**Hand-over after visit: battery crop-spraying drone**

The customer is a farm machinery dealer who equips spraying contractors working small and wet fields where a tractor can't go. They want an electric spraying drone, sold ready to work with three batteries, about 1,500 a year.

What the contractors need:
- Carry 20 kg (20 L) of liquid and spray up to 9 L/min. Droplet size is set in flight: down to about 90 µm at half flow, no coarser than 150 µm at full flow.
- Full thrust at least 1.5 times the weight with a full tank.
- Hover 5 minutes with a full tank and land with 15% of the charge left. Their field chargers are for 48 V packs.
- No more than 32 kg with one battery and no liquid, as two people lift it onto a pickup.
- No wider than 3.1 m ready to fly, and 0.7 m packed for the road. One person packs and unpacks it without tools.
- Batteries change by hand, with gloves on, and can't go in the wrong way round.
- Everything that holds liquid comes off the aircraft by hand, for cleaning or to swap in another.
- It flies planned routes by satellite positioning, follows the ground and detects obstacles.

It lives among pesticide, liquid fertiliser, dust, mud and strong sun, and is rinsed down every evening. It lands on stubble and rough tracks. Wearing parts in the spray system must be replaceable at the dealer's bench.

Price: middle of the market. Contractors compare prices, but a lost spraying day costs them more than a small saving.

Our side is a general equipment maker's: machining, sheet metal, tube work, moulding in plastic and rubber, casting, forging, extrusion to our own sections, board assembly, and the usual catalogue suppliers for motors, electronics, bearings and fasteners.

The designer's answer:

**1. What the aircraft must lift**

My mass budget is 29 kg with one pack, so 49 kg at take-off. I size the drive for 55 kg in case the build comes out heavy: 55 × 9.81 / 2 = 270 N per rotor if there are two. Full thrust is set at 435 N each.

**2. Two large rotors that tilt**

Four 844 mm rotors would have the same disc area as two of 1,194 mm and need no tilting. They also need four motors, four controllers and four arms to lock at every move. I choose two, side by side. Common speed gives climb, a speed difference gives roll, tilting together gives pitch and tilting apart gives yaw. The price is two tilt drives, and no way to fly on after losing a rotor.

Centres 1,600 mm apart give a span of 1,600 + 1,194 = 2,794 mm. Hover is estimated at 13 Nm and 2,600 rpm for 263 N, which is 3.5 kW. A 1,016 mm rotor would need 3.5 × 1,194 / 1,016 = 4.1 kW, more than the 4 kW motor gives. At 270 N the torque is about 13.3 Nm, of 14 rated; with so little to spare, the motor's heat in hover is to be tested.

**3. Arms that rise, swing aft and lock without play**

The arms rise 17° and put the tilt axes 718 mm up. On level arms they would be at about 515 mm, and at 35° of tilt a blade tip would pass 250 mm above the ground instead of 450.

- **Tube:** 50 × 2 mm 6061-T6. At the ferrule's mouth the lever is 543 mm: 435 × 0.543 = 236 Nm, over 3,480 mm³ = 68 MPa. Carbon would save about 0.2 kg an arm, but this tube is drilled, takes screws and carries off the controller's heat.
- **Root:** die cast, on the extruded crossbeam. Two 8 mm dowels 56 mm apart take the moment in shear: about 5.5 kN, or 110 MPa.
- **Lock:** a quick latch would be faster but leaves play. A hinged gate closes round the ferrule, and an M8 screw with a taper point draws the gate forward, which presses the ferrule into a milled land. It takes eight turns by hand.

Folded, the motors lie about 710 mm behind the fold pins, so the skids reach far aft. Whether that keeps the aircraft from tipping, even with the pack out, has to be worked out: the rear feet end 420 mm behind the pins.

**4. A tilt head that spares its servo**

A servo on the tilt axis would carry thrust and gyroscopic load in its own shaft. Instead, the cradle turns on two 6902 bearings, and the servo below drives it through two parallel links on 22 mm cranks. The rotor's axis meets the tilt axis, so steady thrust puts no torque on the servo. Holding about 3.5 kg of motor and rotor, 60 mm above the pivot, at 35° takes 1.2 Nm; the servo gives 8 Nm rated, 18 peak. At peak torque and full tilt each link carries 18 / (2 × 0.018) = 500 N.

Fast tilting loads the bearings most. The flight computer is to allow 60°/s, but bearings and shaft are sized to survive the servo's full 200. The blades' inertia is 0.42 kg × (0.30 m)² = 0.038 kg·m². At 3,300 rpm and 200°/s, a two-blade rotor peaks at 2 × 0.038 × 346 × 3.5 = 92 Nm. Over the 35 mm between the motor's 6202 bearings that is 2.6 kN each, or about 2.8 with the bell and magnets, against 3.75 kN static.

The same moment bends the 15 mm shaft at 92 / 331 mm³ = 278 MPa, before the fillet's stress concentration. The shaft is therefore 42CrMo4, with journal, 0.6 mm fillet and shoulder ground in one plunge.

Each blade pulls 0.21 × 0.27 × 346² = 6.8 kN. Its 10 mm shoulder bolt bears in two 4 mm 7075 plates, but reaches only 3.5 mm into the lower one: 6,800 / 2 / (10 × 3.5) = 97 MPa there.

**5. Pumps without valves, droplets set by speed**

- **Pumps:** diaphragm pumps have valves that suspended powders clog. Two peristaltic pumps wet only a replaceable tube, meter by turns and shut off when stopped. At 8 mL a turn and 640 rpm they give 10.2 L/min together. Valves remain in the dry-break couplings and the atomizers' anti-drip elbows.
- **Atomizers:** fixed nozzles tie droplet size to flow. Spinning discs set it by speed. They hang about 1.45 m apart, under the rotors, whose downwash carries the spray into the crop. At 5.1 L/min and 9,300 rpm a disc needs 0.085 × 974 × 0.033² = 0.09 Nm, all of its motor's rating before drag; at the 4.5 L/min asked it takes 0.08, still to be tested. An aluminium feed collar takes motor heat into the liquid.
- **Tank:** rotomoulded HDPE, 3 mm. This makes a closed shape with necks, sump and draining gutter in one piece, with a cheaper tool than blow moulding. Front view of about 0.13 m² × 0.18 m mean inside depth = 23 L.

**6. Liquid on its own legs**

Tank, pumps and skids form one module. Two hooks hold its rear cross tube and two over-centre latches its front. Some 30 kg at 1.8 g is 530 N, against 1.5 kN per latch. To part them, undo two dry-break couplings and one plug, open the latches, tip the platform 2.5° and draw it 24 mm aft. Lances, atomizers and the hoses inside the arms stay on the aircraft and are flushed there.

**7. A pack that drops in from above**

On top of the beam, a bay as deep as the 308 mm pack would have its mouth at 0.74 m, and the pack's foot has to clear that mouth. Behind the tank the mouth is at 0.45 m. A flared mouth and lipped shoe guide it, a spring bolt latches it, and the mouth has one gap for the plug, so a reversed pack stops on the rim. The cost is balance: 6.7 kg × 258 mm / 29 kg moves the centre of mass 60 mm aft by itself.

**8. Power and signals**

The 48 V, 20 Ah pack feeds each controller through 16 mm² leads. A sealed hub fuses the smaller loads and feeds the flight computer from two 24 V converters. Plugs differ by poles, coding or gender on each hub; repeated ones have leads too short to cross over. Leads and spray hose run inside the arms, with slack at fold and tilt.

**9. Making 1,500 a year**

- **Extruded, sawn, jig-drilled:** beams, battery guides, hooks, keepers, tilt housings, end fittings, controller saddles. Constant sections put the shape in the die; bearing bores and mating faces are machined.
- **Die cast A380:** arm roots, cradles, motor bases and bells; drafted, and machined only at holes, seats, faces that locate and the bell's rim.
- **Laser cut, some bent:** nose and pump brackets, tray, pump plates, links, pack shells.
- **Injection moulded:** hood, covers, hub cases, pump housings, leg clamps, pack ends.
- **Tube:** skids are bent in T4 temper, then aged to T6; arms and cross tubes are sawn.
- **Forged:** lock gates. **Turned:** pins, ferrules, sleeves.
- **Bought:** motor windings and magnets, servos, blades, bearings, controllers, sensors, cell modules, latches.

**10. Order of assembly and service**

1. Build the spray module: tank, bearers, cross tubes, skids, clamps, pumps.
2. Bolt the roots to the crossbeam, then ream and dowel them together. Add side beams, battery guides and mouth, hub, computer and nose sensors.
3. Build motors and tilt heads. Draw the power and signal leads through the open arm tubes before controller and head close them.
4. Pin the arms on, add the stirrup that carries the pack, then hook and latch the platform to the module.
5. Fit atomizers, lamps, blades, covers and pack.

Pump tubes come out behind four screws.

**11. Check against the brief**

- 20 kg, 20 L: met; about 23 L inside.
- 9 L/min: met by displacement, 10.2 L/min; suction losses to be tested.
- Droplets: to be tested; estimated 75 µm at half flow and 130 µm at full.
- Thrust 1.5 times weight: to be tested; the estimated 870 N is 1.8 times at 49 kg and 1.6 at 55 kg, but takes about 13 × 435 / 263 = 21.5 Nm a motor, of 22 peak.
- Hover: to be tested; at an estimated 175 A, 0.85 × 20 Ah / 175 A = 5.8 min.
- 48 V chargers: 13 cells give 48.1 V, and 54.6 V when full; whether the contractors' chargers end there, and their plug, have to be asked.
- Three batteries: met, one in the bay and two spare.
- 32 kg: missed for now. The budget says 29 kg, but the pieces add up to about 35 kg with wiring. Hover then uses nearly all of the motors' continuous rating. At least 35 − 32 = 3 kg, plus whatever the servo brakes add, must come out of the castings, extrusions and tubes, whose walls have to be worked out afresh.
- 3.1 m open: met, 2.79 m.
- 0.7 m packed: about 0.59 m over tank and caps; how the blades lie is to be tested.
- Packing without tools: met; handling by one person to be tested.
- Battery change and wrong-way stop: met; gloves to be tested.
- Everything that holds liquid off by hand: missed in part. Tank and pumps come off; lances, atomizers and the hoses inside the arms are only flushed. The hoses must move into open clips on battery guides, arms and lances. A hand-turned catch must replace each atomizer's two screws, and its lead must let it down far enough to be unplugged, so that both come off too; room for the slack, at the fold and in the lance, has to be tried.
- Route, ground and obstacle sensing: fitted; to be tested.
- Chemicals, sun and rinsing: to be tested. Pack shells are vented, so packs come out first. The cell module is bought sealed to IP67, as spray that gets through the vents in flight could start a fire. The sealing is put at 0.15 kg of the pack's 6.7; the module's cooling has to be tested.
- Stubble and rough tracks: not shown. The skids' strength in a hard landing has to be worked out; whether stubble pulls the drain plug's tab, 42 mm above the ground, is to be tested.
- Replaceable wearing parts: met for pump tubes and discs.
- Price: not costed; that has to be done before release.

Weak spots, all still open: the body hangs an estimated 9 to 15° nose up, which uses that much of the 35° forward tilt; whether the 20° left holds it against wind has to be worked out, or weight moved forward. Losing a rotor means a crash; whether the dealer accepts that has still to be asked. Fast tilting at full speed would shake the servo twice a turn with up to 0.038 × 346 × 3.5 = 46 Nm, beyond its 18 Nm peak, and fatigue the motor shaft. The flight computer must therefore limit the tilt to 60°/s, which leaves 46 × 60 / 200 = 14 Nm, and 278 × 60 / 200 = 83 MPa in the shaft. The 14 Nm still exceeds the servo's rated 8, so its gearbox's life has to be worked out; whether the aircraft steers well enough at 60°/s is to be tested. An unpowered head may fall over, as the servo has no brake. To spare the hands of whoever packs it, the servo must be bought with a power-off brake that holds its rated 8 Nm, as a folded arm leans the head further than the 35° behind the 1.2 Nm. The tilt housing has 10 mm free behind the servo, but a longer one moves its plugs out toward the phase leads, so the room for the brake has to be worked out. There is no stop button; a radio command stops the motors, and pulling the pack isolates the aircraft. The pack lies between the rotors, so it is pulled only once they stand. A second way to stop them, without radio or reaching between the blades, must be added. The atomizer lead bends tightly where it leaves the arm, and its length must be proved on the first aircraft.

The model that follows has none of these four changes yet: less weight, hoses and atomizers that come off by hand, a servo brake and a second stop. I hold back its release for all of them: the brake and the stop keep people from harm, and the other two are needs of the brief.

design.py (build123d, millimetres) builds the pieces and their assembly, and ends with product, the parts list, where each made piece names the folder of its shop programs. Part 1 of 5:

FILE: design.py
from collections import namedtuple
from functools import cache
from math import cos, hypot, radians, sin, tan

from build123d import *


X, Y, Z = Vector(1, 0, 0), Vector(0, 1, 0), Vector(0, 0, 1)
SIDES = (1, -1)  # right, left
PITCH = {3: 0.5, 4: 0.7, 5: 0.8, 6: 1.0, 8: 1.25}  # ISO metric coarse
WALL, DRAFT, FINE_DRAFT = 2.5, 1.0, 0.6  # mouldings
TIGHT = 0.02  # interference of pressed bearings, bushes and dowels
CLINCH_NUTS = {3: (4.2, 6.3, 1.5), 4: (5.4, 7.9, 2)}  # self-clinching: hole, body, height
SHEET, K_FACTOR = 2.0, 0.38  # bent brackets; the inside radius is one thickness

# Platform frame
BEAM_HALF, BEAM_FRONT, BEAM_BACK, BEAM_LOW, BEAM_TOP = 150, -96, -36, 366, 436
RAIL_X, RAIL_WIDE, RAIL_LOW, RAIL_TOP, RAIL_END = 60, 20, 367, 403, 172
RAIL_SCREW_Z, HOOK_SCREW_Y = (376, 394), (134, 146)
BULKHEAD_THICK, BULKHEAD_LOW, BULKHEAD_TOP = 4, 345, 425
BULKHEAD_BACK = RAIL_END + BULKHEAD_THICK
GUIDE_X, GUIDE_SCREW_X, GUIDE_SCREW_STEP, GUIDE_HALF = 100, 86, 24, 43
GUIDE_Z = BULKHEAD_TOP - GUIDE_HALF
REST_FOOT, REST_SCREWS = 4, [(-19, -6), (19, -6)]
SOCKET_SCREWS = [(x, z) for x in (-38, 38) for z in (362, 396)]
LATCH_X, LATCH_SCREW_Z, LATCH_HOOK_Z, DOWEL_Y = 127, (404, 424), 352, -87
HUB_Y, BOARD_SIZE, BOARD_Z, BOARD_THICK, CASE_HIGH = 92, (96, 64), 8.2, 1.6, 21
BOARD_SCREWS = [(x, y) for x in (-43, 43) for y in (-27, 27)]
CASE_SCREWS = [(x, y) for x in (-RAIL_X, RAIL_X) for y in (-24, 24)]
LID_SCREWS, SEAL_GAP, SOCKET_OUT = [(-58, 0), (58, 0), (0, -42), (0, 42)], 1.5, 10
HUB_PORTS = {"J1": (-26, 21, "Supply socket"), "J2": (28, -21, "Arm socket"), "J3": (-28, -21, "Arm socket"), "J4": (0, 21, "Computer socket"), "J5": (26, 21, "Spray socket"),
             "J6": (39, 0, "Atomizer socket"), "J7": (-39, 0, "Atomizer socket")}
SPRAY_PORTS = {"J1": (22, 21, "Supply socket"), "J2": (-10, -23, "Pump socket"), "J3": (10, -23, "Pump socket"), "J4": (-22, 21, "Sensor socket")}
# Thread and poles, to IEC 61076-2-101 (M12), -104 (M8) and -111 (M12 power); by these, its coding and its gender, no plug fits another kind of socket on its hub
SOCKETS = {"Supply socket": (12, 4), "Spray socket": (12, 4), "Arm socket": (12, 5), "Computer socket": (12, 12), "Sensor socket": (8, 3), "Atomizer socket": (12, 4), "Pump socket": (12, 5)}
POWER_SOCKETS = ("Supply socket", "Spray socket", "Atomizer socket")
SUPPLY_PINS = (4, 5.8), 1.8  # of the M12 power sockets: how many, pitch circle, hole
COVER_POST, HOSE_TIE, LEAD_TIE, POWER_TIE, FORK_X, SPLICE_OUT = 80, (194, 375), (58, 196), 77, 425, 20

# Nose and hood
HOOD_HALF, HOOD_LOW = 63, 424
HOOD_ROWS = [(-156, 437), (-125, 471), (-95, 494), (-60, 511), (-25, 519), (12, 517), (50, 504)]  # y, height of the crown
HOOD_SCREWS = [(-106, 450), (8, 492)]
TRAY_SCREWS = [(x, y) for x in (-47, 47) for y in (-85, -64)]
COAX_PORT, COAX_HOLES = 14, [(-28, -80), (28, -80)]
COMPUTER_SCREWS = [(x, y) for x in (-47, 47) for y in (-24, 24)]
RADAR_Y, RADAR_Z, RADAR_D, RADAR_HALF, RADAR_SCREW = -176, 381, 96, 92, 14
NOSE_SCREWS = [(x, z) for x in (-36, 36) for z in (380, 414)]
SHELF_Z, TERRAIN_HIGH = 314, 22
TERRAIN_SCREWS = [(x, y) for x in (-40, 40) for y in (-174, -146)]
CAMERA_X, CAMERA_Y, CAMERA_Z, CAMERA_HALF, YOKE_SCREW = 33, -202, 281, 31, 16
GUARD_D, GUARD_BEND, GUARD_SCREW = 16, 32, (79, 381)
GUARD_Y = BEAM_FRONT - SHEET - GUARD_D / 2
GUARD_PATH = [(-82, GUARD_Y, 393), (-49, GUARD_Y, 261), (49, GUARD_Y, 261), (82, GUARD_Y, 393)]
POST_X, POST_Y, POST_Z, POST_SCREWS = 176, -61, 410, [(-13, -7), (13, -7)]
WHIP_X, WHIP_Y, WHIP_Z = 100, 26, 508

# Arm, in its own frame: x along the tube from the fold pin, z along the pin
FOLD_X, FOLD_Z, ARM_RISE, FOLD_RANGE = 150, 416, 17, 90
TUBE_D, TUBE_WALL, TUBE_START, TUBE_END, TUBE_MITRE = 50, 2, 40, 694, 40
FERRULE_D, FERRULE_END, LUG_R, FORK_END, KEY_SCREW_X = 60, 112, 15, 32, 56
PIN_D, BUSH_D, BUSH_SEAT, WEB_ANGLE, ROOT_HALF = 12, 14, 28.3, 30, 36
ROOT_BOLTS = [(x, z) for x in (-66, -18) for z in (-20, 17)]
ROOT_DOWELS = [(-66, 0), (-10, 0)]  # they carry the arm's 280 Nm in shear
GATE_X, GATE_WIDE, GATE_PIN, GATE_TOP, GATE_RANGE = 91, 24, (24, -45), 47.5, 106
LOCK_LONG, LOCK_FREE, LOCK_OUT = 20, 8 * 360, 15 * 360  # the lock screw and its turns
LOCK_TAPER, LOCK_SEAT_D, LOCK_SEAT_Z, LOCK_DRAW, LAND_X = 15, 11, (30.6, 36.6), 0.3, 82  # the seat lies LOCK_DRAW ahead of the screw
MOUNT_SCREWS = [(-60, 6), (34, 6)]
BAND_X, ESC_X, ESC_LONG, ESC_SEAT, ESC_RAIL = 209, 550, 140, 28, -35
ESC_SCREWS = [(x, y) for x in (-62, 62) for y in (-23, 23)]
ESC_COVER_SCREWS, ESC_PORTS = [(-34, 19), (34, 19)], [(-32, 30), (30, 30)]  # ports: x, diameter
BULLET_IN = 10  # the sockets lie in wells in the controller's underside
ESC_KEY_X, ESC_LAMP_X, FITTING_KEY_X, HOSE_SLOT = 50, -70, 650, (428, 468, 16)
KNUCKLE_X, KNUCKLE_Z, KNUCKLE_D, KNUCKLE_HALF, KNUCKLE_SCREW, STOP_R = 528, -84, 44, 20, 27, 15
LANCE_Y, LANCE_OUT, LANCE_AFT, LANCE_RANGE, LANCE_D, LANCE_TOP, LANCE_END = 54, 9, 21, 60, 30, 5, -235
ELBOW_FRONT, ELBOW_BACK, LANCE_PORT = KNUCKLE_HALF + 1.6, 82, 26.4
COLLAR_Z, COLLAR_HIGH, FEED_Z, SPINNER_SCREW = -309, 25, 10, 9.5

# Rotor head, about the point where the rotor's axis meets the tilt axis
ROTOR_X, TILT_Z, TILT_RANGE = 800, 718, 35
TILT_POSE, SPIN_POSE = {1: 27, -1: 3}, {1: 23, -1: 9}
SERVO_Z, CRANK, HOUSING_HALF, HOUSING_WIDE, HOUSING_LOW, PLATE = -45, 22, 38, 28, -80, 3
FITTING_ENDS, FITTING_TOP, CHEEK = (-48, 45), -57, 32
CHEEK_GAP, STOCK, SLEEVE_PILOT = HOUSING_WIDE + 0.04, 0.4, 20  # STOCK is left on extruded faces that are machined; the pilot centres sleeve and collars until the shaft is in
CHEEK_BOLTS = [(-30, -73), (30, -73)]
PLATE_SCREWS = [(y, SERVO_Z + z) for y in (-22, 22) for z in (-19, 19)]
SERVO_SCREWS = [(y, SERVO_Z + z) for y in (-13, 13) for z in (-13, 13)]
HORN_SCREWS, HORN_DOWELS = [(y, z) for y in (-5, 5) for z in (-5, 5)], [(0, -7), (0, 7)]
EAR_IN, EAR_OUT, CRADLE_LOW, MOTOR_Z, SHAFT_D, LINK_THICK = 43, 49, 19, 25, 15, 5
LAMP_POST = 35
LAMP_X = HOUSING_HALF + PLATE + LAMP_POST
CAP_ROWS = [(46, 37, -123), (72, 36, -122), (87, 32, -108), (97, 22, -84)]  # x, half width, underside
MOTOR_BOLTS = [(x, y) for x in (-24, 24) for y in (-24, 24)]
STATOR_D, STATOR_BORE, STATOR_Z, STATOR_HIGH, BELL_D, BELL_SEAT, BELL_Z = 136, 100, 8, 27, 150, 143, 38
FLANGE_Z, HUB_TOP, HUB_BOLT, LEAD_X = 56, 60, 15, 61
TOWER_TOP, TOWER_SEAT, TOWER_BORE, AIR_R, AIR_D = 46, 11, 35 - 0.024, 35, 19  # P6 seats of two 6202 2RS C3 bearings, tight up to 90 C; cooling inlets
CLIP_SCREW = (14, 10)
CLAMP_THICK, BLADE_BOLT, BLADE_ROOT, BLADE_RANGE = 4, 55, 10, (-128, 134)
BLADE_PIN, BLADE_EYE, WAVE_HIGH = 10, 14, 0.5
BLADE_STACK = BLADE_ROOT + 2 + WAVE_HIGH
# Blade sections: distance from the bolt, trailing and leading edge across, their heights, thickness
BLADE_ROWS = [(12, -15.5, 15.5, 0, 0, 9.4), (45, -26, 21, -2.5, 3.5, 8), (90, -56, 28, -14, 10, 6), (135, -62, 32, -18, 12, 5.3), (200, -58, 32, -14, 9, 4.9),
              (290, -51, 29, -11.5, 4.5, 4.4), (400, -42, 24, -10, 0, 3.6), (495, -34, 19, -9, -3, 2.8), (542, -30, 12, -9, -5, 2.2)]

# Spray module
TANK_Y, TANK_TOP, TANK_DEEP, TANK_WALL, TANK_ROUND, TANK_BLEND, NECK_BLEND = 40, 329, 120, 3, 22, 6, 12
TANK_FRONT = [(240, 80), (278, 115), (292, 195), (278, 255), (195, TANK_TOP)]  # half width, height
TANK_SIDE = [(80, 80), (TANK_DEEP, 122), (TANK_DEEP, 220), (54, TANK_TOP)]  # half depth, height
NECK_X, NECK_Z, NECK_LEAN, NECK_D, NECK_BORE = 245, 355, 22, 96, 78
NECK_LUG, NECK_LUG_Z, CAP_LOW, CAP_ROOF, CAP_TOP, CAP_VENT, CAP_TURN = 6, -8, -16, 3.3, 6, 9, 17.5
RIGHT_CAP = (350, -160)
HANGER_X, PROBE_Y, TANK_PORT, SUMP_LOW, DRAIN_D, STRAINER_DEEP = 24, 34, 22, 50, 12, 16
GUTTER_END, GUTTER_HIGH, GUTTER_LOW = 200, 77, 74  # it falls toward the sump
BEARER_X, BEARER_Y, BEARER_HALF, BEARER_THICK = 160, 26, 7.5, 10
BRACKET_SCREWS = [(x, z) for x in (-80, 80) for z in (146, 196)]
LEG_D, LEG_WALL, LEG_RAKE, LEG_SPLAY, SKID_BEND, SKID_Z, SKID_WALL, HEEL_Y = 28, 1.5, 33, 19.5, 56, 18, 2, 440
CROSS_Y, CROSS_Z, CROSS_HALF, LEG_BOLT, CLAMP_END, CLAMP_EAR, CLAMP_HIGH = -88, TANK_TOP + LEG_D / 2, 178, 32, 80, 23, 17
PUMP_X, PUMP_Y, PUMP_Z, PUMP_HIGH, RACE_R, ROLLER_R, ROLLER_D = 107, 272, 90, 33, 37, 23.8, 20
PUMP_SCREWS = [(-44, 30), (44, 30), (-31, -31), (31, -31)]
GEARBOX_SCREWS = [(x, y) for x in (-11, 11) for y in (-11, 11)]
PUMP_TUBE_R, PUMP_TUBE_Z, PUMP_TUBE_END = 31, 16, 58

# Battery
PACK_HALF, PACK_CORNER, PACK_HIGH, SHELL_LOW, SHELL_TOP, LID_LOW, PLUG_Z = (57, 91), 13, 308, 2, 266, 254, 250
PACK_FLOOR, LID_GUARD = 1.5, 2.2
PACK_SCREW_Y, PACK_SCREW_Z, HANDLE_SCREW = 34, (14, 260), 72
VENT, SMALL_VENT, VENT_LOW, VENT_STEP, VENT_X = (6, 5), (4, 4), 36, 16, (13, 32)
PACK_RAIL, PACK_RAIL_Z, RAIL_RAMP, CELL_INSET, CELL_TOP, KEYPAD = (18, 3), (6, 212), 60, 8.4, 290, (-48, -28, -37, 28)
BAY_Y, BAY_Z, SHOE_SCREWS, CATCH_STROKE, CATCH_HOLE, CATCH_SCREWS = 258, 135, (-12, 12), 7, 16, [(-15, 0), (15, 0)]
MOUTH_THROAT, MOUTH_HIGH, MOUTH_FLARE, MOUTH_SCREW, BAY_PLAY = 6, 23, 8, (95.5, 68), 0.15
STIRRUP_LOW, CATCH = BAY_Z + PACK_FLOOR - PLATE, (BAY_Y, BAY_Z + PACK_RAIL_Z[1] + 5.8)  # the bolt springs out over the top of the pack's rail
SPARE_PACKS = [(366, -322, 0), (-378, -325, -3)]  # x, y, turn

PIECES = {}
AL, AL_PROFILE, AL_SHEET, AL_CAST, STAINLESS, NYLON = "aluminium 6061-T6", "aluminium 6063-T6", "aluminium 5052-H32", "aluminium A380", "stainless steel 303", "PA6-GF30"
BLACK, ANODISED, BLACK_PLASTIC, RED, GREY, RUBBER = "#2b2d30 paint", "#2b2d30 anodised", "#26282b plastic", "#d8182c plastic", "#c4c8cb plastic", "black rubber"


def made(name, material, finish, **more):
    """Lists a piece that the shop makes."""
    def listed(function):
        PIECES[name] = {"folder": function.__name__[5:], "material": material, "finish": finish, **more}
        return cache(function)
    return listed


def bought(name, sold_as, finish=None, **more):
    """Lists a piece that is bought."""
    def listed(function):
        PIECES[name] = {"bought": sold_as, **({"finish": finish} if finish else {}), **more}
        return function
    return listed


# ---------------------------------------------------------------- sketches and features

def rounded_path(corners, radii, closed):
    """Lines through the corners, joined by tangent arcs."""
    runs = []
    for k, (here, radius) in enumerate(zip(corners, radii)):
        if not radius:
            runs.append([here])
            continue
        back, on = (corners[k - 1] - here).normalized(), (corners[(k + 1) % len(corners)] - here).normalized()
        half = radians(back.get_angle(on)) / 2
        runs.append([here + back * radius / tan(half), here + (back + on).normalized() * (radius / sin(half) - radius), here + on * radius / tan(half)])
    edges = []
    for k, run in enumerate(runs):
        following = runs[(k + 1) % len(runs)][0]
        if len(run) == 3:
            edges.append(Edge.make_three_point_arc(*run))
        if (closed or k + 1 < len(runs)) and (following - run[-1]).length > 1e-6:
            edges.append(Edge.make_line(run[-1], following))
    return Wire(edges)


def outline(*corners):
    """A sketch through corners (x, y) or (x, y, radius)."""
    if sum(a[0] * b[1] - a[1] * b[0] for a, b in zip(corners, corners[1:] + corners[:1])) < 0:
        corners = corners[::-1]
    return Sketch([Face(rounded_path([Vector(c[0], c[1]) for c in corners], [c[2] if len(c) > 2 else 0 for c in corners], True))])


def symmetric(*corners):
    """An outline from its right half."""
    return outline(*corners, *[(-c[0], *c[1:]) for c in corners[::-1]])


def rect(x0, y0, x1, y1, r=0):
    return outline((x0, y0, r), (x1, y0, r), (x1, y1, r), (x0, y1, r))


def disc(d, x=0, y=0):
    return Sketch([Face(Wire.make_circle(d / 2, Plane((x, y, 0))))])


def discs(d, spots):
    return [disc(d, *spot) for spot in spots]


def polar(r, angle):
    return r * cos(radians(angle)), r * sin(radians(angle))


def slope(angle):
    return tan(radians(angle))


def prism(sketch, axis, start, end, draft=0):
    """The sketch extruded along an axis, narrowing by the draft. Its coordinates are y, z along X; x, z along Y; x, y along Z."""
    plane, way = {"X": (Plane.YZ, 1), "Y": (Plane.XZ, -1), "Z": (Plane.XY, 1)}[axis]
    faces = [face for one in (sketch if isinstance(sketch, list) else [sketch]) for face in one.faces()]
    rise = Z * abs(end - start)
    solids = [Solid.extrude_taper(face, rise, draft) if draft else Solid.extrude(face, rise) for face in faces]
    return [plane.offset(way * start).location * (solid if way * (end - start) > 0 else solid.mirror(Plane.XY)) for solid in solids]


def pad(*feature):
    add(prism(*feature))


def pocket(*feature):
    add(prism(*feature), mode=Mode.SUBTRACT)


def trim(*feature):
    add(prism(*feature), mode=Mode.INTERSECT)


def turned(*profile, mode=Mode.ADD):
    """A profile of (radius, z) revolved about Z."""
    add(Solid.revolve(Plane.XZ.location * outline(*profile).face(), 360, Axis.Z), mode=mode)


def ring(outer, inner, start, end):
    with BuildPart() as part:
        pad(disc(outer) - disc(inner), "Z", start, end)
    return part.part


def grommet(hole, bore, panel, squeeze=0.1):
    """Its flange lies on z = 0, and its lip behind the panel."""
    r = hole / 2
    with BuildPart() as part:
        turned((bore / 2, 2), (r + 2, 2, 1), (r + 2, 0), (r + squeeze, 0), (r + squeeze, -panel), (r + 0.7, -panel), (r - 0.3, -panel - 2), (bore / 2, -panel - 2))
    return part.part


def bent_tube(corners, radius, d, wall=0):
    path = rounded_path([Vector(c) for c in corners], [0, *[radius] * (len(corners) - 2), 0], False)
    section = disc(d) - disc(d - 2 * wall) if wall else disc(d)
    sweep(Plane(path @ 0, z_dir=path % 0).location * section.face(), path)


def other_hand(piece, about=Plane.YZ):
    with BuildPart() as part:
        add(piece)
        mirror(about=about, mode=Mode.REPLACE)
    return part.part


def at_x(x, spots):
    return [(x, y, z) for y, z in spots]


def at_y(y, spots):
    return [(x, y, z) for x, z in spots]


def at_z(z, spots):
    return [(x, y, z) for x, y in spots]


Bore = namedtuple("Bore", "at along d depth thread reamed")  # the depth is that of the drill's tip


def drilled(spots, along, d, deep):
    return [Bore(Vector(spot), along, d, deep + 0.3 * d + 0.5, 0, False) for spot in spots]


def reamed(spots, along, d, deep):
    return [Bore(Vector(spot), along, d, deep + 0.3 * d + 0.5, 0, True) for spot in spots]


def tapped(spots, along, d, deep):
    return [Bore(Vector(spot), along, d, deep + 1.6 * PITCH[d] + 0.3 * d, deep, False) for spot in spots]


def drill(bores):
    """Holes with the drill's point; threads at their major diameter."""
    tools = []
    for bore in bores:
        r = (bore.d - PITCH[bore.d]) / 2 if bore.thread else bore.d / 2
        mouth = [(bore.d / 2, 0), (bore.d / 2, bore.thread), (r, bore.thread)] if bore.thread else [(r, 0)]
        profile = outline((0, 0), *mouth, (r, bore.depth - 0.6 * r), (0, bore.depth))
        tools.append(Plane(bore.at, z_dir=bore.along).location * Rot(0, 0, 37) * Solid.revolve(Plane.XZ.location * profile.face(), 360, Axis.Z))
    add(tools, mode=Mode.SUBTRACT)


def threads(bores):
    """The tapped holes of a bought unit."""
    return [{"male": False, "d": b.d, "pitch": PITCH[b.d], "from": b.at, "to": b.at + b.along * b.thread} for b in bores]


def stud(d, start, end):
    return [{"male": True, "d": d, "pitch": PITCH[d], "from": [0, 0, start], "to": [0, 0, end]}]


Bend = namedtuple("Bend", "start end angle")  # where the radius begins; the flange lies right of start -> end


def allowance(angle, thick=SHEET):
    return radians(abs(angle)) * thick * (1 + K_FACTOR)


def reach(high, thick=SHEET):
    """Flat length from the start of a square bend to a height above the sheet's underside."""
    return allowance(90, thick) + high - 2 * thick


def folded(flat, bends, thick=SHEET):
    """The flat blank with its flanges bent in turn, outermost first."""
    sheet = prism(flat, "Z", 0, thick)[0]
    for bend in bends:
        start, end, zone = Vector(bend.start), Vector(bend.end), allowance(bend.angle, thick)
        along = (end - start).normalized()
        out = along.cross(Z)
        section = Face(Wire.make_polygon([start, end, end + Z * thick, start + Z * thick]))
        sides = sheet.cut(Solid.extrude(section, out * zone)).solids()
        base, flange = sorted(sides, key=lambda side: side.distance_to(section.center()))
        hinge = Axis(start + Z * (2 * thick if bend.angle > 0 else -thick), -along if bend.angle > 0 else along)
        sheet = base.fuse(Solid.revolve(section, abs(bend.angle), hinge), flange.translate(-out * zone).rotate(hinge, abs(bend.angle)), tol=1e-5)
    add(sheet)


def arm_frame(side):
    """At the fold pin, with y aft on both sides."""
    return Pos(side * FOLD_X, 0, FOLD_Z) * Rot(0, -side * ARM_RISE, 0)


def point(frame, *spot):
    return (frame * Pos(*spot)).position


def heading(frame, way):
    return point(frame, *way) - frame.position


def in_arm(x, z):
    """A place of the front view, in the right arm's frame."""
    spot = point(arm_frame(1).inverse(), x, 0, z)
    return spot.X, spot.Z


# ---------------------------------------------------------------- platform frame

RAIL_SCREWS = [(side * RAIL_X, z) for side in SIDES for z in RAIL_SCREW_Z]
LATCH_SCREWS = [(side * LATCH_X, z) for side in SIDES for z in LATCH_SCREW_Z]
GUARD_SCREWS = [(side * GUARD_SCREW[0], GUARD_SCREW[1]) for side in SIDES]
CROSSBEAM_HOLES = (tapped([point(arm_frame(side), side * x, BEAM_BACK, z) for side in SIDES for x, z in ROOT_BOLTS], -Y, 6, 11)
                   + reamed([point(arm_frame(side), side * x, BEAM_BACK, z) for side in SIDES for x, z in ROOT_DOWELS], -Y, 8 - TIGHT, 10)
                   + drilled(at_y(BEAM_BACK, RAIL_SCREWS), -Y, 5.5, 9) + drilled(at_y(BEAM_FRONT, RAIL_SCREWS), Y, 10, 6)
                   + tapped(at_y(BEAM_FRONT, NOSE_SCREWS + GUARD_SCREWS), Y, 4, 7) + tapped(at_y(BEAM_FRONT, LATCH_SCREWS), Y, 5, 7)
                   + tapped(at_z(BEAM_TOP, TRAY_SCREWS), -Z, 4, 6) + drilled(at_z(BEAM_TOP, COAX_HOLES), -Z, COAX_PORT, 5)
                   + drilled([(side * LATCH_X, DOWEL_Y, BEAM_LOW) for side in SIDES], Z, 5.5, 5))


def crossbeam_section():
    return rect(BEAM_FRONT, BEAM_LOW, BEAM_BACK, BEAM_TOP, 3) - rect(BEAM_FRONT + 5, BEAM_LOW + 3, BEAM_BACK - 8, BEAM_TOP - 4, 2)


@made("Crossbeam", AL, ANODISED)
def make_crossbeam():
    with BuildPart() as part:
        pad(crossbeam_section(), "X", -BEAM_HALF, BEAM_HALF)
        drill(CROSSBEAM_HOLES)
    return part.part


SIDE_BEAM_HOLES = (tapped([(0, BEAM_BACK, z) for z in RAIL_SCREW_Z], Y, 5, 14) + tapped([(0, RAIL_END, z) for z in RAIL_SCREW_Z], -Y, 5, 14)
                   + tapped([(0, HUB_Y + y, RAIL_TOP) for x, y in CASE_SCREWS if x > 0], -Z, 4, 10) + drilled([(0, y, RAIL_TOP) for y in HOOK_SCREW_Y], -Z, 5.5, 36))


def side_beam_section():
    half = RAIL_WIDE / 2
    return symmetric((half, RAIL_LOW, 1), (half, RAIL_LOW + 5, 1), (5, RAIL_LOW + 5, 2), (5, RAIL_TOP - 5, 2), (half, RAIL_TOP - 5, 1), (half, RAIL_TOP, 1))


@made("Side beam", AL, ANODISED)
def make_side_beam():
    with BuildPart() as part:
        pad(side_beam_section(), "Y", BEAM_BACK, RAIL_END)
        drill(SIDE_BEAM_HOLES)
    return part.part


GUIDE_SCREWS = [(side * GUIDE_SCREW_X, GUIDE_Z + up * GUIDE_SCREW_STEP) for side in SIDES for up in SIDES]


def bulkhead_flat():
    return rect(-GUIDE_X, BULKHEAD_LOW, GUIDE_X, BULKHEAD_TOP, 5) - rect(-31, 356, 31, 399, 2) - discs(5.5, RAIL_SCREWS + GUIDE_SCREWS) - discs(4.5, SOCKET_SCREWS)


@made("Bulkhead", AL, ANODISED)
def make_bulkhead():
    with BuildPart() as part:
        pad(bulkhead_flat(), "Z", 0, BULKHEAD_THICK)
    return part.part


HOOK_HOLES = tapped([(0, y, RAIL_LOW) for y in HOOK_SCREW_Y], -Z, 5, 16)


def payload_hook_section():
    y, r = TANK_Y - CROSS_Y, LEG_D / 2 + 0.05
    return outline((y - 8, RAIL_LOW, 1), (y + 25, RAIL_LOW, 1), (y + 25, CROSS_Z - 21, 20), (y - 8, CROSS_Z - 21, 2)) - rect(y - 50, CROSS_Z - r, y + r, CROSS_Z + r, r)


@made("Payload hook", AL, ANODISED)
def make_payload_hook():  # takes the spray module's rear cross tube
    with BuildPart() as part:
        pad(payload_hook_section(), "X", -RAIL_WIDE / 2 - 2, RAIL_WIDE / 2 + 2)
        drill(HOOK_HOLES)
    return part.part


STIRRUP_SCREWS = [(BAY_Y, up * 12) for up in SIDES]
GUIDE_HOLES = (tapped([(GUIDE_SCREW_X, BULKHEAD_BACK, up * GUIDE_SCREW_STEP) for up in SIDES], Y, 5, 8) + tapped(at_x(GUIDE_X, STIRRUP_SCREWS), -X, 4, 7.5)
               + tapped([(GUIDE_X + PLATE, BAND_X + y, up * (FOLD_Z + z - GUIDE_Z)) for y, z in REST_SCREWS for up in SIDES], -X, 4, 7.5)
               + drilled([(GUIDE_X, CATCH[0], up * (GUIDE_Z - CATCH[1])) for up in SIDES], -X, CATCH_HOLE, PLATE)
               + [b for up in SIDES for b in tapped([(MOUTH_SCREW[0], BAY_Y + end * MOUTH_SCREW[1], up * GUIDE_HALF) for end in SIDES], -up * Z, 4, 9)])


def battery_guide_section():
    web, front, back, seat = GUIDE_X - 3, BAY_Y - 63, BAY_Y + 63, GUIDE_X + PLATE
    return outline((seat, BULKHEAD_BACK, 1), (seat, BAY_Y - 23, 1), (GUIDE_X, BAY_Y - 23, 1), (GUIDE_X, back + 9.5, 3), (91, back + 9.5, 3), (91, back + 3, 1), (72, back + 3, 1), (72, back, 1), (web, back, 1),
                   (web, front, 1), (72, front, 1), (72, front - 3, 1), (91, front - 3, 1), (91, BULKHEAD_BACK + 6, 1), (80, BULKHEAD_BACK + 6, 1), (80, BULKHEAD_BACK, 1))


@made("Battery guide", AL_PROFILE, ANODISED)
def make_battery_guide():
    with BuildPart() as part:
        pad(battery_guide_section(), "Z", -GUIDE_HALF, GUIDE_HALF)
        drill(GUIDE_HOLES)
    return part.part


def funnel(wall):
    """In the pack's frame; its throat fits round the upper corner guards."""
    sections = []
    for z, flare in ((0, 0), (MOUTH_THROAT, 0.1), (MOUTH_HIGH, MOUTH_FLARE)):
        grow = flare + wall
        (x, y), corner = (half + LID_GUARD + WALL + BAY_PLAY + grow for half in PACK_HALF), 15 + 0.586 * grow
        sections.append(Pos(0, 0, z) * symmetric(*[(u, v, 2 + grow) for u, v in ((x - corner, -y), (x, corner - y), (x, y - corner), (x - corner, y))]).wire())
    return Solid.make_loft(sections, ruled=True)


MOUTH_SCREWS = [(end * MOUTH_SCREW[1], side * MOUTH_SCREW[0]) for side in SIDES for end in SIDES]


def plug_gap():
    return symmetric((37, 0), (36, MOUTH_HIGH))


@made("Bay mouth", NYLON, BLACK_PLASTIC)
def make_bay_mouth():  # leads the pack in and holds its top; open at the front only, so the plug of a pack that is turned round lands on its rim
    with BuildPart() as part:
        add(funnel(WALL))
        pad(discs(10.5, MOUTH_SCREWS), "Z", MOUTH_HIGH, 0, FINE_DRAFT)
        for (x, y), angle in zip(MOUTH_SCREWS, (45, 135, -45, -135)):
            pad(Pos(x, y) * Rot(0, 0, angle) * rect(-15, -1.4, 0, 1.4), "Z", MOUTH_HIGH, 0, FINE_DRAFT)
        add(funnel(0), mode=Mode.SUBTRACT)
        pocket(discs(4.9, MOUTH_SCREWS), "Z", 0, MOUTH_HIGH, FINE_DRAFT)
        pocket(plug_gap(), "X", -50, -80)
    return part.part


def both_flanges(x, y0, y1, angle=90):
    return [Bend((x, y0), (x, y1), angle), Bend((-x, y1), (-x, y0), angle)]


STRAP_WIDE, STRAP_BEND = 44, 6
STIRRUP_PATH = [(side * (GUIDE_X + PLATE / 2), BAY_Y, z) for side in SIDES for z in (GUIDE_Z + 21, BAY_Z + PACK_FLOOR - PLATE / 2)[::side]]
STIRRUP_HOLES = [bore for side in SIDES for bore in drilled([(side * (GUIDE_X + PLATE), y, GUIDE_Z + z) for y, z in STIRRUP_SCREWS], -side * X, 4.5, PLATE)]
STIRRUP_HOLES += drilled([(GUIDE_X + PLATE, *CATCH)], -X, CATCH_HOLE, PLATE) + tapped([(GUIDE_X + PLATE, CATCH[0] + y, CATCH[1] + z) for y, z in CATCH_SCREWS], -X, 3, 4.5)
STIRRUP_HOLES += tapped([(0, BAY_Y + y, STIRRUP_LOW) for y in SHOE_SCREWS], Z, 3, 4.5)


@made("Battery stirrup", AL_SHEET, ANODISED)
def make_battery_stirrup():
    x, y, top = STIRRUP_PATH[0]
    with BuildPart() as part:
        strap = rect(x - PLATE / 2, y - STRAP_WIDE / 2, x + PLATE / 2, y + STRAP_WIDE / 2)
        sweep(Pos(0, 0, top) * strap.face(), rounded_path([Vector(c) for c in STIRRUP_PATH], [0, STRAP_BEND, STRAP_BEND, 0], False))
        drill(STIRRUP_HOLES)
    return part.part


SHOE_HALF, SHOE_TAB, SHOE_SIDE = 14, (26, 46), PACK_HALF[1] + WALL + BAY_PLAY - 1.9
SHOE_BENDS = both_flanges(PACK_HALF[0] - SHEET, -SHOE_HALF, SHOE_HALF, 75)
SHOE_BENDS += [Bend(*[(x, side * SHOE_SIDE) for x in sorted(end * x for x in SHOE_TAB)[::-side]], 75) for side in SIDES for end in SIDES]


def battery_shoe_flat():
    inner, outer = SHOE_TAB
    quarter = [(80, SHOE_HALF, 5), (outer, SHOE_HALF, 2), (outer, 116, 4), (inner, 116, 4), (inner, 24, 8)]
    return symmetric(*[(x, -y, r) for x, y, r in quarter[::-1]], *quarter) - discs(3.4, [(y, 0) for y in SHOE_SCREWS])


@made("Battery shoe", AL_SHEET, ANODISED)
def make_battery_shoe():  # its flared lips centre the pack's foot both ways
    with BuildPart() as part:
        folded(battery_shoe_flat(), SHOE_BENDS)
    return part.part


SLAM_LATCH = "flanged slam latch with bevelled 10 x 11 spring bolt, stroke 7, and pull knob"


@bought("Battery catch", SLAM_LATCH, BLACK_PLASTIC, material=NYLON, grams=9)
def make_battery_catch():
    with BuildPart() as part:
        pad(rect(-20, -9, 20, 9, 3) - discs(3.4, CATCH_SCREWS), "Z", 0, 3.2)
        pad(rect(-9, -9, 9, 9, 2), "Z", 3, 22)
        pocket(rect(-5.05, -5.55, 5.05, 5.55), "Z", 0, 9 + CATCH_STROKE)
        pocket(disc(4.1), "Z", 0, 22)
    return part.part


@bought("Catch pin", SLAM_LATCH, "stainless steel", material=STAINLESS, grams=22)
def make_catch_pin():  # the pack's foot pushes it back by its 30 degree bevel
    nose = PACK_HALF[1] + 0.3 - GUIDE_X - PLATE
    with BuildPart() as part:
        pad(outline((-5.5, nose), (-5, nose), (5.5, nose + 6), (5.5, 9), (-5.5, 9)), "X", -5, 5)
        shaft([(2, 9), (2, 22), (4, 22), (4, 29, 2), (8, 32, 1), (8, 35, 2)])
    return part.part


@bought("Tie mount", "self-adhesive cable tie mount 19 x 19", BLACK_PLASTIC, material="PA6", grams=1)
def make_tie_mount():
    with BuildPart() as part:
        pad(rect(-9.5, -9.5, 9.5, 9.5, 2), "Z", 0, 1.5)
        pad(rect(-4, 1.5, 4, 4.5) - rect(-2.5, 1.5, 2.5, 3.3), "Y", -2.5, 2.5)
    return part.part


REST_X = GUIDE_X + PLATE - FOLD_X


@made("Arm rest", "TPU", RUBBER)
def make_arm_rest():  # Shore 55 D; cushions the folded arm, and its jaws close 4 mm a side behind the arm's band
    gap = Rot(0, 0, ARM_RISE - 90) * symmetric((23, 0), (23, 18), (31, 32), (31, 40))
    with BuildPart() as part:
        for end in SIDES:
            pad(disc(BAND_D + 15) + rect(REST_X + 1, -10, -28, -3) - disc(BAND_D) - gap, "Y", 0, end * 12, FINE_DRAFT)
            pad(rect(REST_X, -17, REST_X + REST_FOOT + 0.2, 5), "Y", 0, end * 24, FINE_DRAFT)
        pocket(discs(4.3, REST_SCREWS), "X", REST_X, REST_X + 5)
    return part.part


SOCKET_HOLES = tapped(at_y(RAIL_END, SOCKET_SCREWS), -Y, 4, 9)
BLADES_AT, BLADE_DEEP = (-18, -6, 6, 18), 11.5  # contact blades of the battery connector


@bought("Battery socket", "blade battery socket 60 V, 300 A without end, with data contacts, bus bars, screw terminals and a 20 A fused outlet lead", BLACK_PLASTIC, material="PA6-GF30 V0", grams=260, threads=threads(SOCKET_HOLES))
def make_battery_socket():
    with BuildPart() as part:
        pad(rect(-45, 354, 45, 424, 4), "Y", RAIL_END - 16, RAIL_END)
        pad(rect(-30, 357, 30, BAY_Z + PLUG_Z - 1.5, 2), "Y", RAIL_END, BAY_Y - 64)
        pad([rect(x - 1, BAY_Y - 75, x + 1, BAY_Y - 65) for x in BLADES_AT], "Z", BAY_Z + PLUG_Z - 1.5, BAY_Z + PLUG_Z + BLADE_DEEP)
        drill(SOCKET_HOLES)
    return part.part


LATCH = "over-centre draw latch with adjustable wire bail, 1.5 kN"
LEVER_PIVOT, BAIL_PIVOT, LEVER_RANGE, TIP_OFF, UNHOOK = (-9.2, 377), (-8, 390), 110, 2.5, 24  # y, z; shut, the lever is 5 degrees past centre


@bought("Payload latch", LATCH, BLACK, material="stainless steel 304", grams=35)
def make_payload_latch():
    with BuildPart() as part:
        pad(rect(-9, 372, 9, 431, 3) - discs(5.5, [(0, z) for z in LATCH_SCREW_Z]), "Y", 0, -3)
        pad(outline((-3, 372), (-15, 372, 4), (-15, 382, 4), (-3, 382)), "X", -9, 9)
        pad(disc(5, *LEVER_PIVOT), "X", -14, 14)
    return part.part


@bought("Latch lever", LATCH, BLACK, material="stainless steel 304", grams=35)
def make_latch_lever():
    with BuildPart() as part:
        pad(outline((-5, 372, 4), (-16, 372, 4), (-17, 396, 8), (-13, 438, 1), (-10, 438, 1), (-3, 425, 3), (-3, 386, 3)) - disc(5.06, *LEVER_PIVOT), "X", -14, 14)
        pocket(rect(-9.1, 370, 9.1, 385.5), "Y", 0, -20)
        pocket(rect(-6, 398, 6, 430, 3), "Y", 0, -20)
        pad(disc(8, *BAIL_PIVOT), "X", -21.9, 21.9)
        pad(disc(5, *BAIL_PIVOT), "X", -29, 29)
    return part.part


@bought("Latch bail", LATCH, "stainless steel", material="stainless steel 304", grams=20)
def make_latch_bail():  # its threaded ends are set to draw the keeper tight
    with BuildPart() as part:
        bent_tube([(-25, -8, 387), (-25, -8, LATCH_HOOK_Z - 2.6), (25, -8, LATCH_HOOK_Z - 2.6), (25, -8, 387)], 11, 5)
        for side in SIDES:
            pad(disc(10, *BAIL_PIVOT), "X", side * 22, side * 29)
        pocket(disc(5.06, *BAIL_PIVOT), "X", -29, 29)
    return part.part


# ---------------------------------------------------------------- hubs, flight computer and hood

def case_outline(inset=0):
    return rect(-52 + inset, -36 + inset, 52 - inset, 36 - inset, 6 - inset)


@made("Hub case", "PC-ABS V0", BLACK_PLASTIC)
def make_hub_case():
    with BuildPart() as part:
        pad(symmetric((RAIL_X + 7, -37, 7), (POWER_TIE + 10, -12, 6), (POWER_TIE + 10, 12, 6), (RAIL_X + 7, 37, 7)), "Z", 0, 3, DRAFT)
        pad(rect(-7, -48, 7, 48, 6), "Z", 0, 3, DRAFT)
        pocket([rect(side * POWER_TIE + x - 1.5, -3, side * POWER_TIE + x + 1.5, 3) for side in SIDES for x in (-4.5, 4.5)], "Z", 0, 3)  # slots for cable ties
        pad(case_outline(), "Z", 3, CASE_HIGH - SEAL_GAP, FINE_DRAFT)
        pad(discs(7.5, LID_SCREWS), "Z", 3, CASE_HIGH, FINE_DRAFT)
        pocket(case_outline(WALL), "Z", CASE_HIGH, WALL, FINE_DRAFT)
        pad(discs(7, BOARD_SCREWS), "Z", WALL, BOARD_Z, DRAFT)
        pocket(discs(2.4, BOARD_SCREWS), "Z", BOARD_Z, 1.2, FINE_DRAFT)
        pocket(discs(2.4, LID_SCREWS), "Z", CASE_HIGH, CASE_HIGH - 8, FINE_DRAFT)
        pocket(discs(3.6, LID_SCREWS), "Z", 0, CASE_HIGH - 10, DRAFT)
        pocket(discs(4.5, CASE_SCREWS), "Z", 0, 3)
    return part.part


@bought("Hub seal", "closed-cell silicone sponge ring 100 x 2.2", RUBBER, material="foam", grams=1)
def make_hub_seal():  # stretched round the lid's lip and squeezed by a third
    with BuildPart() as part:
        pad(case_outline(0.4) - case_outline(WALL + 0.2), "Z", -2.2, 0)
    return part.part


def sealed(name, coding="A-coded"):
    d, poles = SOCKETS[name]
    return f"M{d} circular board socket, {poles} poles, {coding}, IP67, with panel seal", "chrome"


def socket_thread(d, male=True):
    return [{"male": male, "d": d, "pitch": 1, "from": [0, 0, 0], "to": [0, 0, WALL + SOCKET_OUT if male else 3]}]


def board_socket(d):
    """Its sealing shoulder lies under the lid, at z = 0."""
    foot, top = BOARD_Z + BOARD_THICK - CASE_HIGH, WALL + SOCKET_OUT
    with BuildPart() as part:
        shaft([(d / 2, foot), (d / 2, -3), (d / 2 + 2, -3), (d / 2 + 2, 0), (d / 2, 0), (d / 2, top - 0.5), (d / 2 - 0.5, top)])
    return part.part


@bought("Supply socket", *sealed("Supply socket", "L-coded 16 A, male"), grams=10, threads=socket_thread(12))
def make_supply_socket():
    return board_socket(12)


@bought("Spray socket", *sealed("Spray socket", "L-coded 16 A, female"), grams=10, threads=socket_thread(12))
def make_spray_socket():
    return board_socket(12)


@bought("Arm socket", *sealed("Arm socket", "B-coded 60 V 4 A"), grams=8, threads=socket_thread(12))
def make_arm_socket():
    return board_socket(12)


@bought("Computer socket", *sealed("Computer socket"), grams=8, threads=socket_thread(12))
def make_computer_socket():
    return board_socket(12)


@bought("Sensor socket", *sealed("Sensor socket"), grams=4, threads=socket_thread(8))
def make_sensor_socket():
    return board_socket(8)


@bought("Atomizer socket", *sealed("Atomizer socket", "T-coded 63 V 12 A"), grams=10, threads=socket_thread(12))
def make_atomizer_socket():
    return board_socket(12)


@bought("Pump socket", *sealed("Pump socket", "B-coded 60 V 4 A"), grams=8, threads=socket_thread(12))
def make_pump_socket():
    return board_socket(12)


def socket_nut(d):
    with BuildPart() as part:
        pad(hexagon(d + 3) - disc(d), "Z", 0, 3)
    return part.part


@bought("Socket nut M12", "flat panel nut M12 x 1", "chrome", material="brass C360", grams=2, threads=socket_thread(12, False))
def make_socket_nut_m12():
    return socket_nut(12)


@bought("Socket nut M8", "flat panel nut M8 x 1", "chrome", material="brass C360", grams=1, threads=socket_thread(8, False))
def make_socket_nut_m8():
    return socket_nut(8)


def case_lid(ports):
    with BuildPart() as part:
        pad(case_outline() + rect(-64, -7, 64, 7, 5) + rect(-7, -48, 7, 48, 5), "Z", 0, WALL)
        pad(case_outline(WALL + 0.2) - case_outline(WALL + 1.7), "Z", 0, -2.8)
        pocket([disc(SOCKETS[name][0] + 0.3, x, y) for x, y, name in ports.values()], "Z", 0, WALL)
        pocket(discs(3.2, LID_SCREWS), "Z", 0, WALL)
    return part.part


@made("Hub lid", "PC-ABS V0", BLACK_PLASTIC)
def make_hub_lid():
    return case_lid(HUB_PORTS)


@made("Spray hub lid", "PC-ABS V0", BLACK_PLASTIC)
def make_spray_hub_lid():
    return case_lid(SPRAY_PORTS)


def bare_board(size, holes):
    with BuildPart() as part:
        pad(rect(-size[0] / 2, -size[1] / 2, size[0] / 2, size[1] / 2, 3) - discs(3.2, holes), "Z", 0, BOARD_THICK)
    return part.part


def case_board(ports):
    (count, circle), hole = SUPPLY_PINS
    with BuildPart() as part:
        add(bare_board(BOARD_SIZE, BOARD_SCREWS))
        with Locations(*[(x, y) for x, y, name in ports.values() if name in POWER_SOCKETS]):
            pocket(discs(hole, [polar(circle / 2, 45 + 360 * k / count) for k in range(count)]), "Z", 0, BOARD_THICK)
    return part.part


@made("Hub board", "FR4", "green plastic")
def make_hub_board():
    return case_board(HUB_PORTS)


@made("Spray board", "FR4", "green plastic")
def make_spray_board():
    return case_board(SPRAY_PORTS)


def bay_cover_body(inset):
    """The roof's underside is z = 0."""
    with BuildPart() as part:
        pad(symmetric((108 - inset, -58 - inset), (104 - inset, -28 - 0.4 * inset, 12 - inset), (78 - 0.4 * inset, WALL - inset, 12 - inset)), "Y", -60, 90)
        trim(rect(-120, -40 - 4 * inset, 120, 84 - inset), "Z", -62, 5, 2)
    return part.part


@made("Bay cover", "ASA", BLACK_PLASTIC)
def make_bay_cover():
    with BuildPart() as part:
        add(bay_cover_body(0))
        add(bay_cover_body(WALL), mode=Mode.SUBTRACT)
        pocket(discs(4.5, CASE_SCREWS), "Z", 0, WALL)
    return part.part


def hood_side(z):
    return HOOD_HALF - (z - HOOD_LOW) * slope(FINE_DRAFT)


TRAY_HALF = hood_side(BEAM_TOP + 2 * SHEET) - WALL - 2 * SHEET - 0.08
TRAY_BENDS = [*both_flanges(TRAY_HALF, -118, 40, 90 + FINE_DRAFT), Bend((-48, -134), (48, -134), -90)]


def tray_wall(z):
    return TRAY_HALF + reach(z - BEAM_TOP)


TRAY_HOLES = [bore for side in SIDES for y, z in HOOD_SCREWS for bore in drilled([(side * (hood_side(z) - WALL + 0.1), y, z - BEAM_TOP)], -side * X, CLINCH_NUTS[3][0], 3)]


def tray_flat():
    lip = -134 - reach(17)
    blank = symmetric((48, lip, 2), (48, -122, 1), (TRAY_HALF - 2, -118), (tray_wall(456), -118, 4), (tray_wall(486), -70, 6), (tray_wall(499), -20, 6), (tray_wall(499), 16, 4), (tray_wall(488), 40, 4))
    vents = [rect(x - 1.5, lip + 2.5, x + 1.5, lip + 7.5, 1) for x in range(-40, 41, 8)]
    return blank - vents - rect(-22, -124, 22, -102, 6) - discs(4.5, TRAY_SCREWS + COMPUTER_SCREWS) - discs(COAX_PORT + 6, COAX_HOLES)

@made("Tray", AL_SHEET, ANODISED)
def make_tray():
    with BuildPart() as part:
        folded(tray_flat(), TRAY_BENDS)
        drill(TRAY_HOLES)
    return part.part


def hood_body(inset):
    """Flat sides, round shoulders and a crowned top, lofted from the lip to the tail."""
    sections = []
    for k, (y, crown) in enumerate(HOOD_ROWS):
        before, after = HOOD_ROWS[max(k - 1, 0)], HOOD_ROWS[min(k + 1, len(HOOD_ROWS) - 1)]
        top = crown - inset * hypot(1, (after[1] - before[1]) / (after[0] - before[0]))
        low, eaves = crown - 125 - inset, top - 17
        foot, wall, shoulder = ([Vector(side * x, y, z) for side in SIDES] for x, z in ((hood_side(low) - inset, low), (hood_side(eaves) - inset, eaves), (hood_side(eaves) - inset - 10, top - 6)))
        sections.append(Wire([Edge.make_line(foot[0], wall[0]), Edge.make_tangent_arc(wall[0], wall[0] - foot[0], shoulder[0]), Edge.make_three_point_arc(shoulder[0], (0, y, top), shoulder[1]),
                              Edge.make_tangent_arc(wall[1], wall[1] - foot[1], shoulder[1]), Edge.make_line(wall[1], foot[1]), Edge.make_line(foot[1], foot[0])]))
    return Solid.make_loft(sections)


HOOD_RIM = [(-152, HOOD_LOW), (-101, HOOD_LOW), (-80, 478, 6), (-20, 484), (46, 484)]  # y, z


def hood_profile():
    return outline(*HOOD_RIM, (40, 530), (-146, 530))


@made("Hood", "PC-ABS", RED)
def make_hood():
    with BuildPart() as part:
        add(hood_body(0))
        add(hood_body(WALL), mode=Mode.SUBTRACT)
        trim(hood_profile(), "X", -80, 80)
        pocket(discs(3.4, HOOD_SCREWS), "X", -80, 80)
    return part.part


DAMPER_HIGH = 8
DAMPER_HOLES = tapped([(0, 0, 0)], Z, 4, 4.5)
COMPUTER_Z = BEAM_TOP + SHEET + DAMPER_HIGH


@bought("Damper", "rubber vibration mount 12 x 8, M4 male and female", RUBBER, grams=5, threads=threads(DAMPER_HOLES) + stud(4, DAMPER_HIGH, DAMPER_HIGH + 10))
def make_damper():
    with BuildPart() as part:
        turned((0, 0), (6, 0), (6, DAMPER_HIGH), (2, DAMPER_HIGH), (2, DAMPER_HIGH + 10), (0, DAMPER_HIGH + 10))
        drill(DAMPER_HOLES)
    return part.part


@bought("Flight computer", "flight computer 24 V 15 W with two redundant supply inputs and fused 12 V outlets, in a sealed finned case, triple IMU, dual RTK receiver, radio link and four isolated CAN ports", "aluminium", grams=420)
def make_flight_computer():
    with BuildPart() as part:
        pad(rect(-53, -31, 53, 31, 5) - discs(4.5, COMPUTER_SCREWS), "Z", 0, 3)
        pad(rect(-40, -50, 40, 36, 5), "Z", 0, 26)
        pad([rect(x - 1, -44, x + 1, 30) for x in range(-36, 37, 6)], "Z", 26, 36)
    return part.part


# ---------------------------------------------------------------- nose sensors and aerials

NOSE_BENDS = [*both_flanges(RADAR_HALF - SHEET, 358, 416), Bend((-50, SHELF_Z + 2 * SHEET), (50, SHELF_Z + 2 * SHEET), 90)]


def nose_bracket_flat():
    def shelf(y):
        return SHELF_Z + 2 * SHEET - reach(BEAM_FRONT - y)
    axis = RADAR_HALF - SHEET + reach(BEAM_FRONT - RADAR_Y)
    blank = symmetric((50, shelf(-186), 6), (50, 358, 4), (axis + 24, 358, 20), (axis + 24, 404, 20), (110, 416, 10), (60, 416, 4), (52, 422, 4))
    holes = NOSE_SCREWS + GUARD_SCREWS + [(x, shelf(y)) for x, y in TERRAIN_SCREWS] + [(side * axis, RADAR_Z + up * RADAR_SCREW) for side in SIDES for up in SIDES]
    return blank - discs(4.5, holes) - rect(-30, shelf(-126), 30, shelf(-106), 6)


@made("Nose bracket", AL_SHEET, ANODISED)
def make_nose_bracket():
    with BuildPart() as part:
        folded(nose_bracket_flat(), NOSE_BENDS)
    return part.part


GUARD_HOLES = drilled(at_y(GUARD_Y - GUARD_D / 2, GUARD_SCREWS), Y, 7, GUARD_D)


@made("Nose guard", AL, "#d8182c paint")
def make_nose_guard():
    with BuildPart() as part:
        bent_tube(GUARD_PATH, GUARD_BEND, GUARD_D, SKID_WALL)
        drill(GUARD_HOLES)
    return part.part


@made("Guard sleeve", AL, ANODISED)
def make_guard_sleeve():  # keeps the screw from crushing the tube
    return ring(*GUARD_SLEEVE[:2], 0, GUARD_SLEEVE[2])


@bought("Tube plug", "ribbed end plug for 16 x 2 tube", BLACK_PLASTIC, material="LDPE", grams=1)
def make_tube_plug():
    with BuildPart() as part:
        turned((4.5, -4), (5.5, -4), (6.02, -3), (6.02, 0), (GUARD_D / 2, 0), (GUARD_D / 2, 2.5, 1.5), (0, 2.5), (0, 0), (4.5, 0))
    return part.part


RADAR_SCREWS, RADAR_KEEPERS = [(RADAR_SCREW, 0), (-RADAR_SCREW, 0)], [(0, RADAR_SCREW), (0, -RADAR_SCREW)]
RADOME_LONG, RADOME_PORT, RADOME_STEP = 173, 104, 18


@made("Radome", "ASA", "#34383d plastic")
def make_radome():
    r, small = RADAR_D / 2, RADAR_D / 2 - 1.7
    with BuildPart() as part:
        turned((0, 0), (26, 0), (29, 6), (small - 0.7, 6, 7), (small - 0.55, RADOME_STEP), (small + 0.1, RADOME_STEP), (r, RADOME_LONG), (r - WALL, RADOME_LONG),
               (small - WALL - 0.4, 6 + WALL, 4.5), (27.4, 6 + WALL), (24.4, WALL), (0, WALL))
        pad(discs(9, RADAR_SCREWS), "Z", WALL, 14, DRAFT)
        pocket(discs(3.3, RADAR_SCREWS), "Z", 0, 12)
        pocket(disc(8, 0, RADOME_PORT), "Y", 40, 60)
    return part.part


@made("Radome cap", "ASA", BLACK_PLASTIC)
def make_radome_cap():
    r, high = RADAR_D / 2, 2 * RADAR_HALF - RADOME_LONG
    with BuildPart() as part:
        turned((0, 0), (41, 0, 3), (42, high - WALL), (r, high - WALL, 1), (r, high), (r - WALL - 0.08, high), (r - WALL - 0.15, high + 5), (r - 5, high + 5), (r - 5.2, high), (39.8, high), (38.8, WALL), (0, WALL))
        pocket(discs(4.5, RADAR_SCREWS), "Z", 0, WALL)
        with Locations(RADAR_KEEPERS):  # for the screws that keep the radar on the cap
            turned((0, 0), (3.36, 0), (1.7, 1.66), (1.7, WALL), (0, WALL), mode=Mode.SUBTRACT)
    return part.part


@bought("Radome grommet", "cable grommet for an 8 mm hole", RUBBER, material="rubber EPDM", grams=1)
def make_radome_grommet():
    return grommet(8, 4.4, WALL + 0.3)


@bought("Coax grommet", "cable grommet for a 14 mm hole", RUBBER, material="rubber EPDM", grams=1)
def make_coax_grommet():
    return grommet(COAX_PORT, 10.5, 4)


RADAR_HOLES = tapped(at_z(0, RADAR_SCREWS), Z, 4, 9) + tapped(at_z(0, RADAR_KEEPERS), Z, 3, 8)


@bought("Obstacle radar", "scanning millimetre-wave radar module 12 V 6 W, 40 m", "aluminium", grams=380, threads=threads(RADAR_HOLES))
def make_obstacle_radar():
    with BuildPart() as part:
        pad(disc(56), "Z", 0, 30)
        pad(rect(-34, -14, 34, 6, 3), "Z", 30, 155)
        drill(RADAR_HOLES)
    return part.part


TERRAIN_LOW = SHELF_Z - TERRAIN_HIGH
YOKE_SCREWS = [(CAMERA_X + side * YOKE_SCREW, -163) for side in SIDES]
TERRAIN_HOLES = tapped(at_z(SHELF_Z, TERRAIN_SCREWS), -Z, 4, 8) + tapped(at_z(TERRAIN_LOW, YOKE_SCREWS), Z, 4, 8)


@bought("Terrain sensor", "terrain radar and optical flow module 12 V 3 W", BLACK_PLASTIC, grams=170, threads=threads(TERRAIN_HOLES))
def make_terrain_sensor():
    with BuildPart() as part:
        pad(rect(-71, -188, 71, -134, 8), "Z", TERRAIN_LOW, SHELF_Z)
        fillet(part.edges().group_by(Axis.Z)[0], 3)
        pad(disc(16, -42, -174), "Z", TERRAIN_LOW, TERRAIN_LOW - 12, 5)
        drill(TERRAIN_HOLES)
    return part.part


YOKE_BENDS = both_flanges(CAMERA_HALF - SHEET, -186, -155, -90)


def camera_yoke_flat():
    def ear(z):
        return CAMERA_HALF - SHEET + reach(TERRAIN_LOW - z)
    blank = symmetric((ear(287), -186), (ear(287), -213, 2), (ear(252), -213, 4), (ear(276), -155, 4))
    return blank - discs(4.5, [(x - CAMERA_X, y) for x, y in YOKE_SCREWS]) - discs(3.4, [(side * ear(CAMERA_Z), CAMERA_Y) for side in SIDES])


@made("Camera yoke", AL_SHEET, ANODISED)
def make_camera_yoke():
    with BuildPart() as part:
        folded(camera_yoke_flat(), YOKE_BENDS)
    return part.part


CAMERA_HOLES = [bore for side in SIDES for bore in tapped([(side * CAMERA_HALF, 0, 0)], -side * X, 3, 7)]


@bought("Pilot camera", "sealed pilot camera 12 V 2 W", "#17181a plastic", grams=60, threads=threads(CAMERA_HOLES))
def make_pilot_camera():
    with BuildPart() as part:
        pad(rect(-CAMERA_HALF, -13, CAMERA_HALF, 23, 5), "Y", -10, 12)
        pad(disc(24, 0, 5), "Y", -10, -16, 10)
        pocket(disc(14, 0, 5), "Y", -16, -14, 30)
        pocket(discs(4, [(x, z) for x in (-25, 25) for z in (-7, 17)]), "Y", -10, -8)
        drill(CAMERA_HOLES)
    return part.part


POST_FOOT, POST_TAB = 42, BEAM_BACK - POST_Y


@made("Antenna foot", NYLON, BLACK_PLASTIC)
def make_antenna_foot():
    with BuildPart() as part:
        pad(outline((-23, -23, 22), (23, -23, 22), (23, POST_TAB, 4), (-23, POST_TAB, 4)), "Z", 0, POST_FOOT - 6, FINE_DRAFT)
        pad(disc(44.8), "Z", POST_FOOT - 6, POST_FOOT, FINE_DRAFT)
        pocket(outline((-20, -20, 19), (20, -20, 19), (20, POST_TAB - 4, 2), (-20, POST_TAB - 4, 2)), "Z", 0, POST_FOOT - 9, FINE_DRAFT)
        pocket(disc(38), "Z", POST_FOOT - 9, POST_FOOT - 3, DRAFT)
        pad(rect(-19, POST_TAB - 4, 19, POST_TAB), "Z", 0, -14, FINE_DRAFT)
        pocket(disc(12), "Z", POST_FOOT - 3, POST_FOOT)
        pocket(discs(4.5, POST_SCREWS), "Y", 15, 30)
    return part.part


@made("Antenna cap", "ASA", BLACK_PLASTIC)
def make_antenna_cap():
    with BuildPart() as part:
        turned((22.5, 0), (25, 0), (24.6, 23, 4), (16.4, 36, 3), (15.8, 75, 3), (0, 75), (0, 73), (13.7, 73, 1), (14.2, 35, 5), (22.2, 22, 2))
    return part.part


@bought("RTK antenna", "helical multi-band GNSS antenna 26 x 58 with coax lead", "white plastic", grams=22)
def make_rtk_antenna():
    with BuildPart() as part:
        turned((0, -6), (5.9, -6), (5.9, 0), (13, 0), (13, 58, 3), (0, 58))
    return part.part


MOUNT_FACE, MOUNT_BACK = 14, 36
WHIP_SEAT = arm_frame(1).inverse() * Pos(WHIP_X, WHIP_Y, WHIP_Z)


def aerial_mount_section():
    return outline((-68, ROOT_HALF), (*in_arm(76, 486), 6), (*in_arm(90, WHIP_Z), 4), (*in_arm(110, WHIP_Z), 4), (*in_arm(122, 498), 4), (*in_arm(170, 509), 8), (*in_arm(186, 501), 5),
                   (42, ROOT_HALF), (26, ROOT_HALF), (*in_arm(167, 494), 4), (*in_arm(121, 483), 4), (-22, ROOT_HALF))


WHIP_HOLE = drilled([WHIP_SEAT.position], heading(WHIP_SEAT, -Z), 6.5, 3)
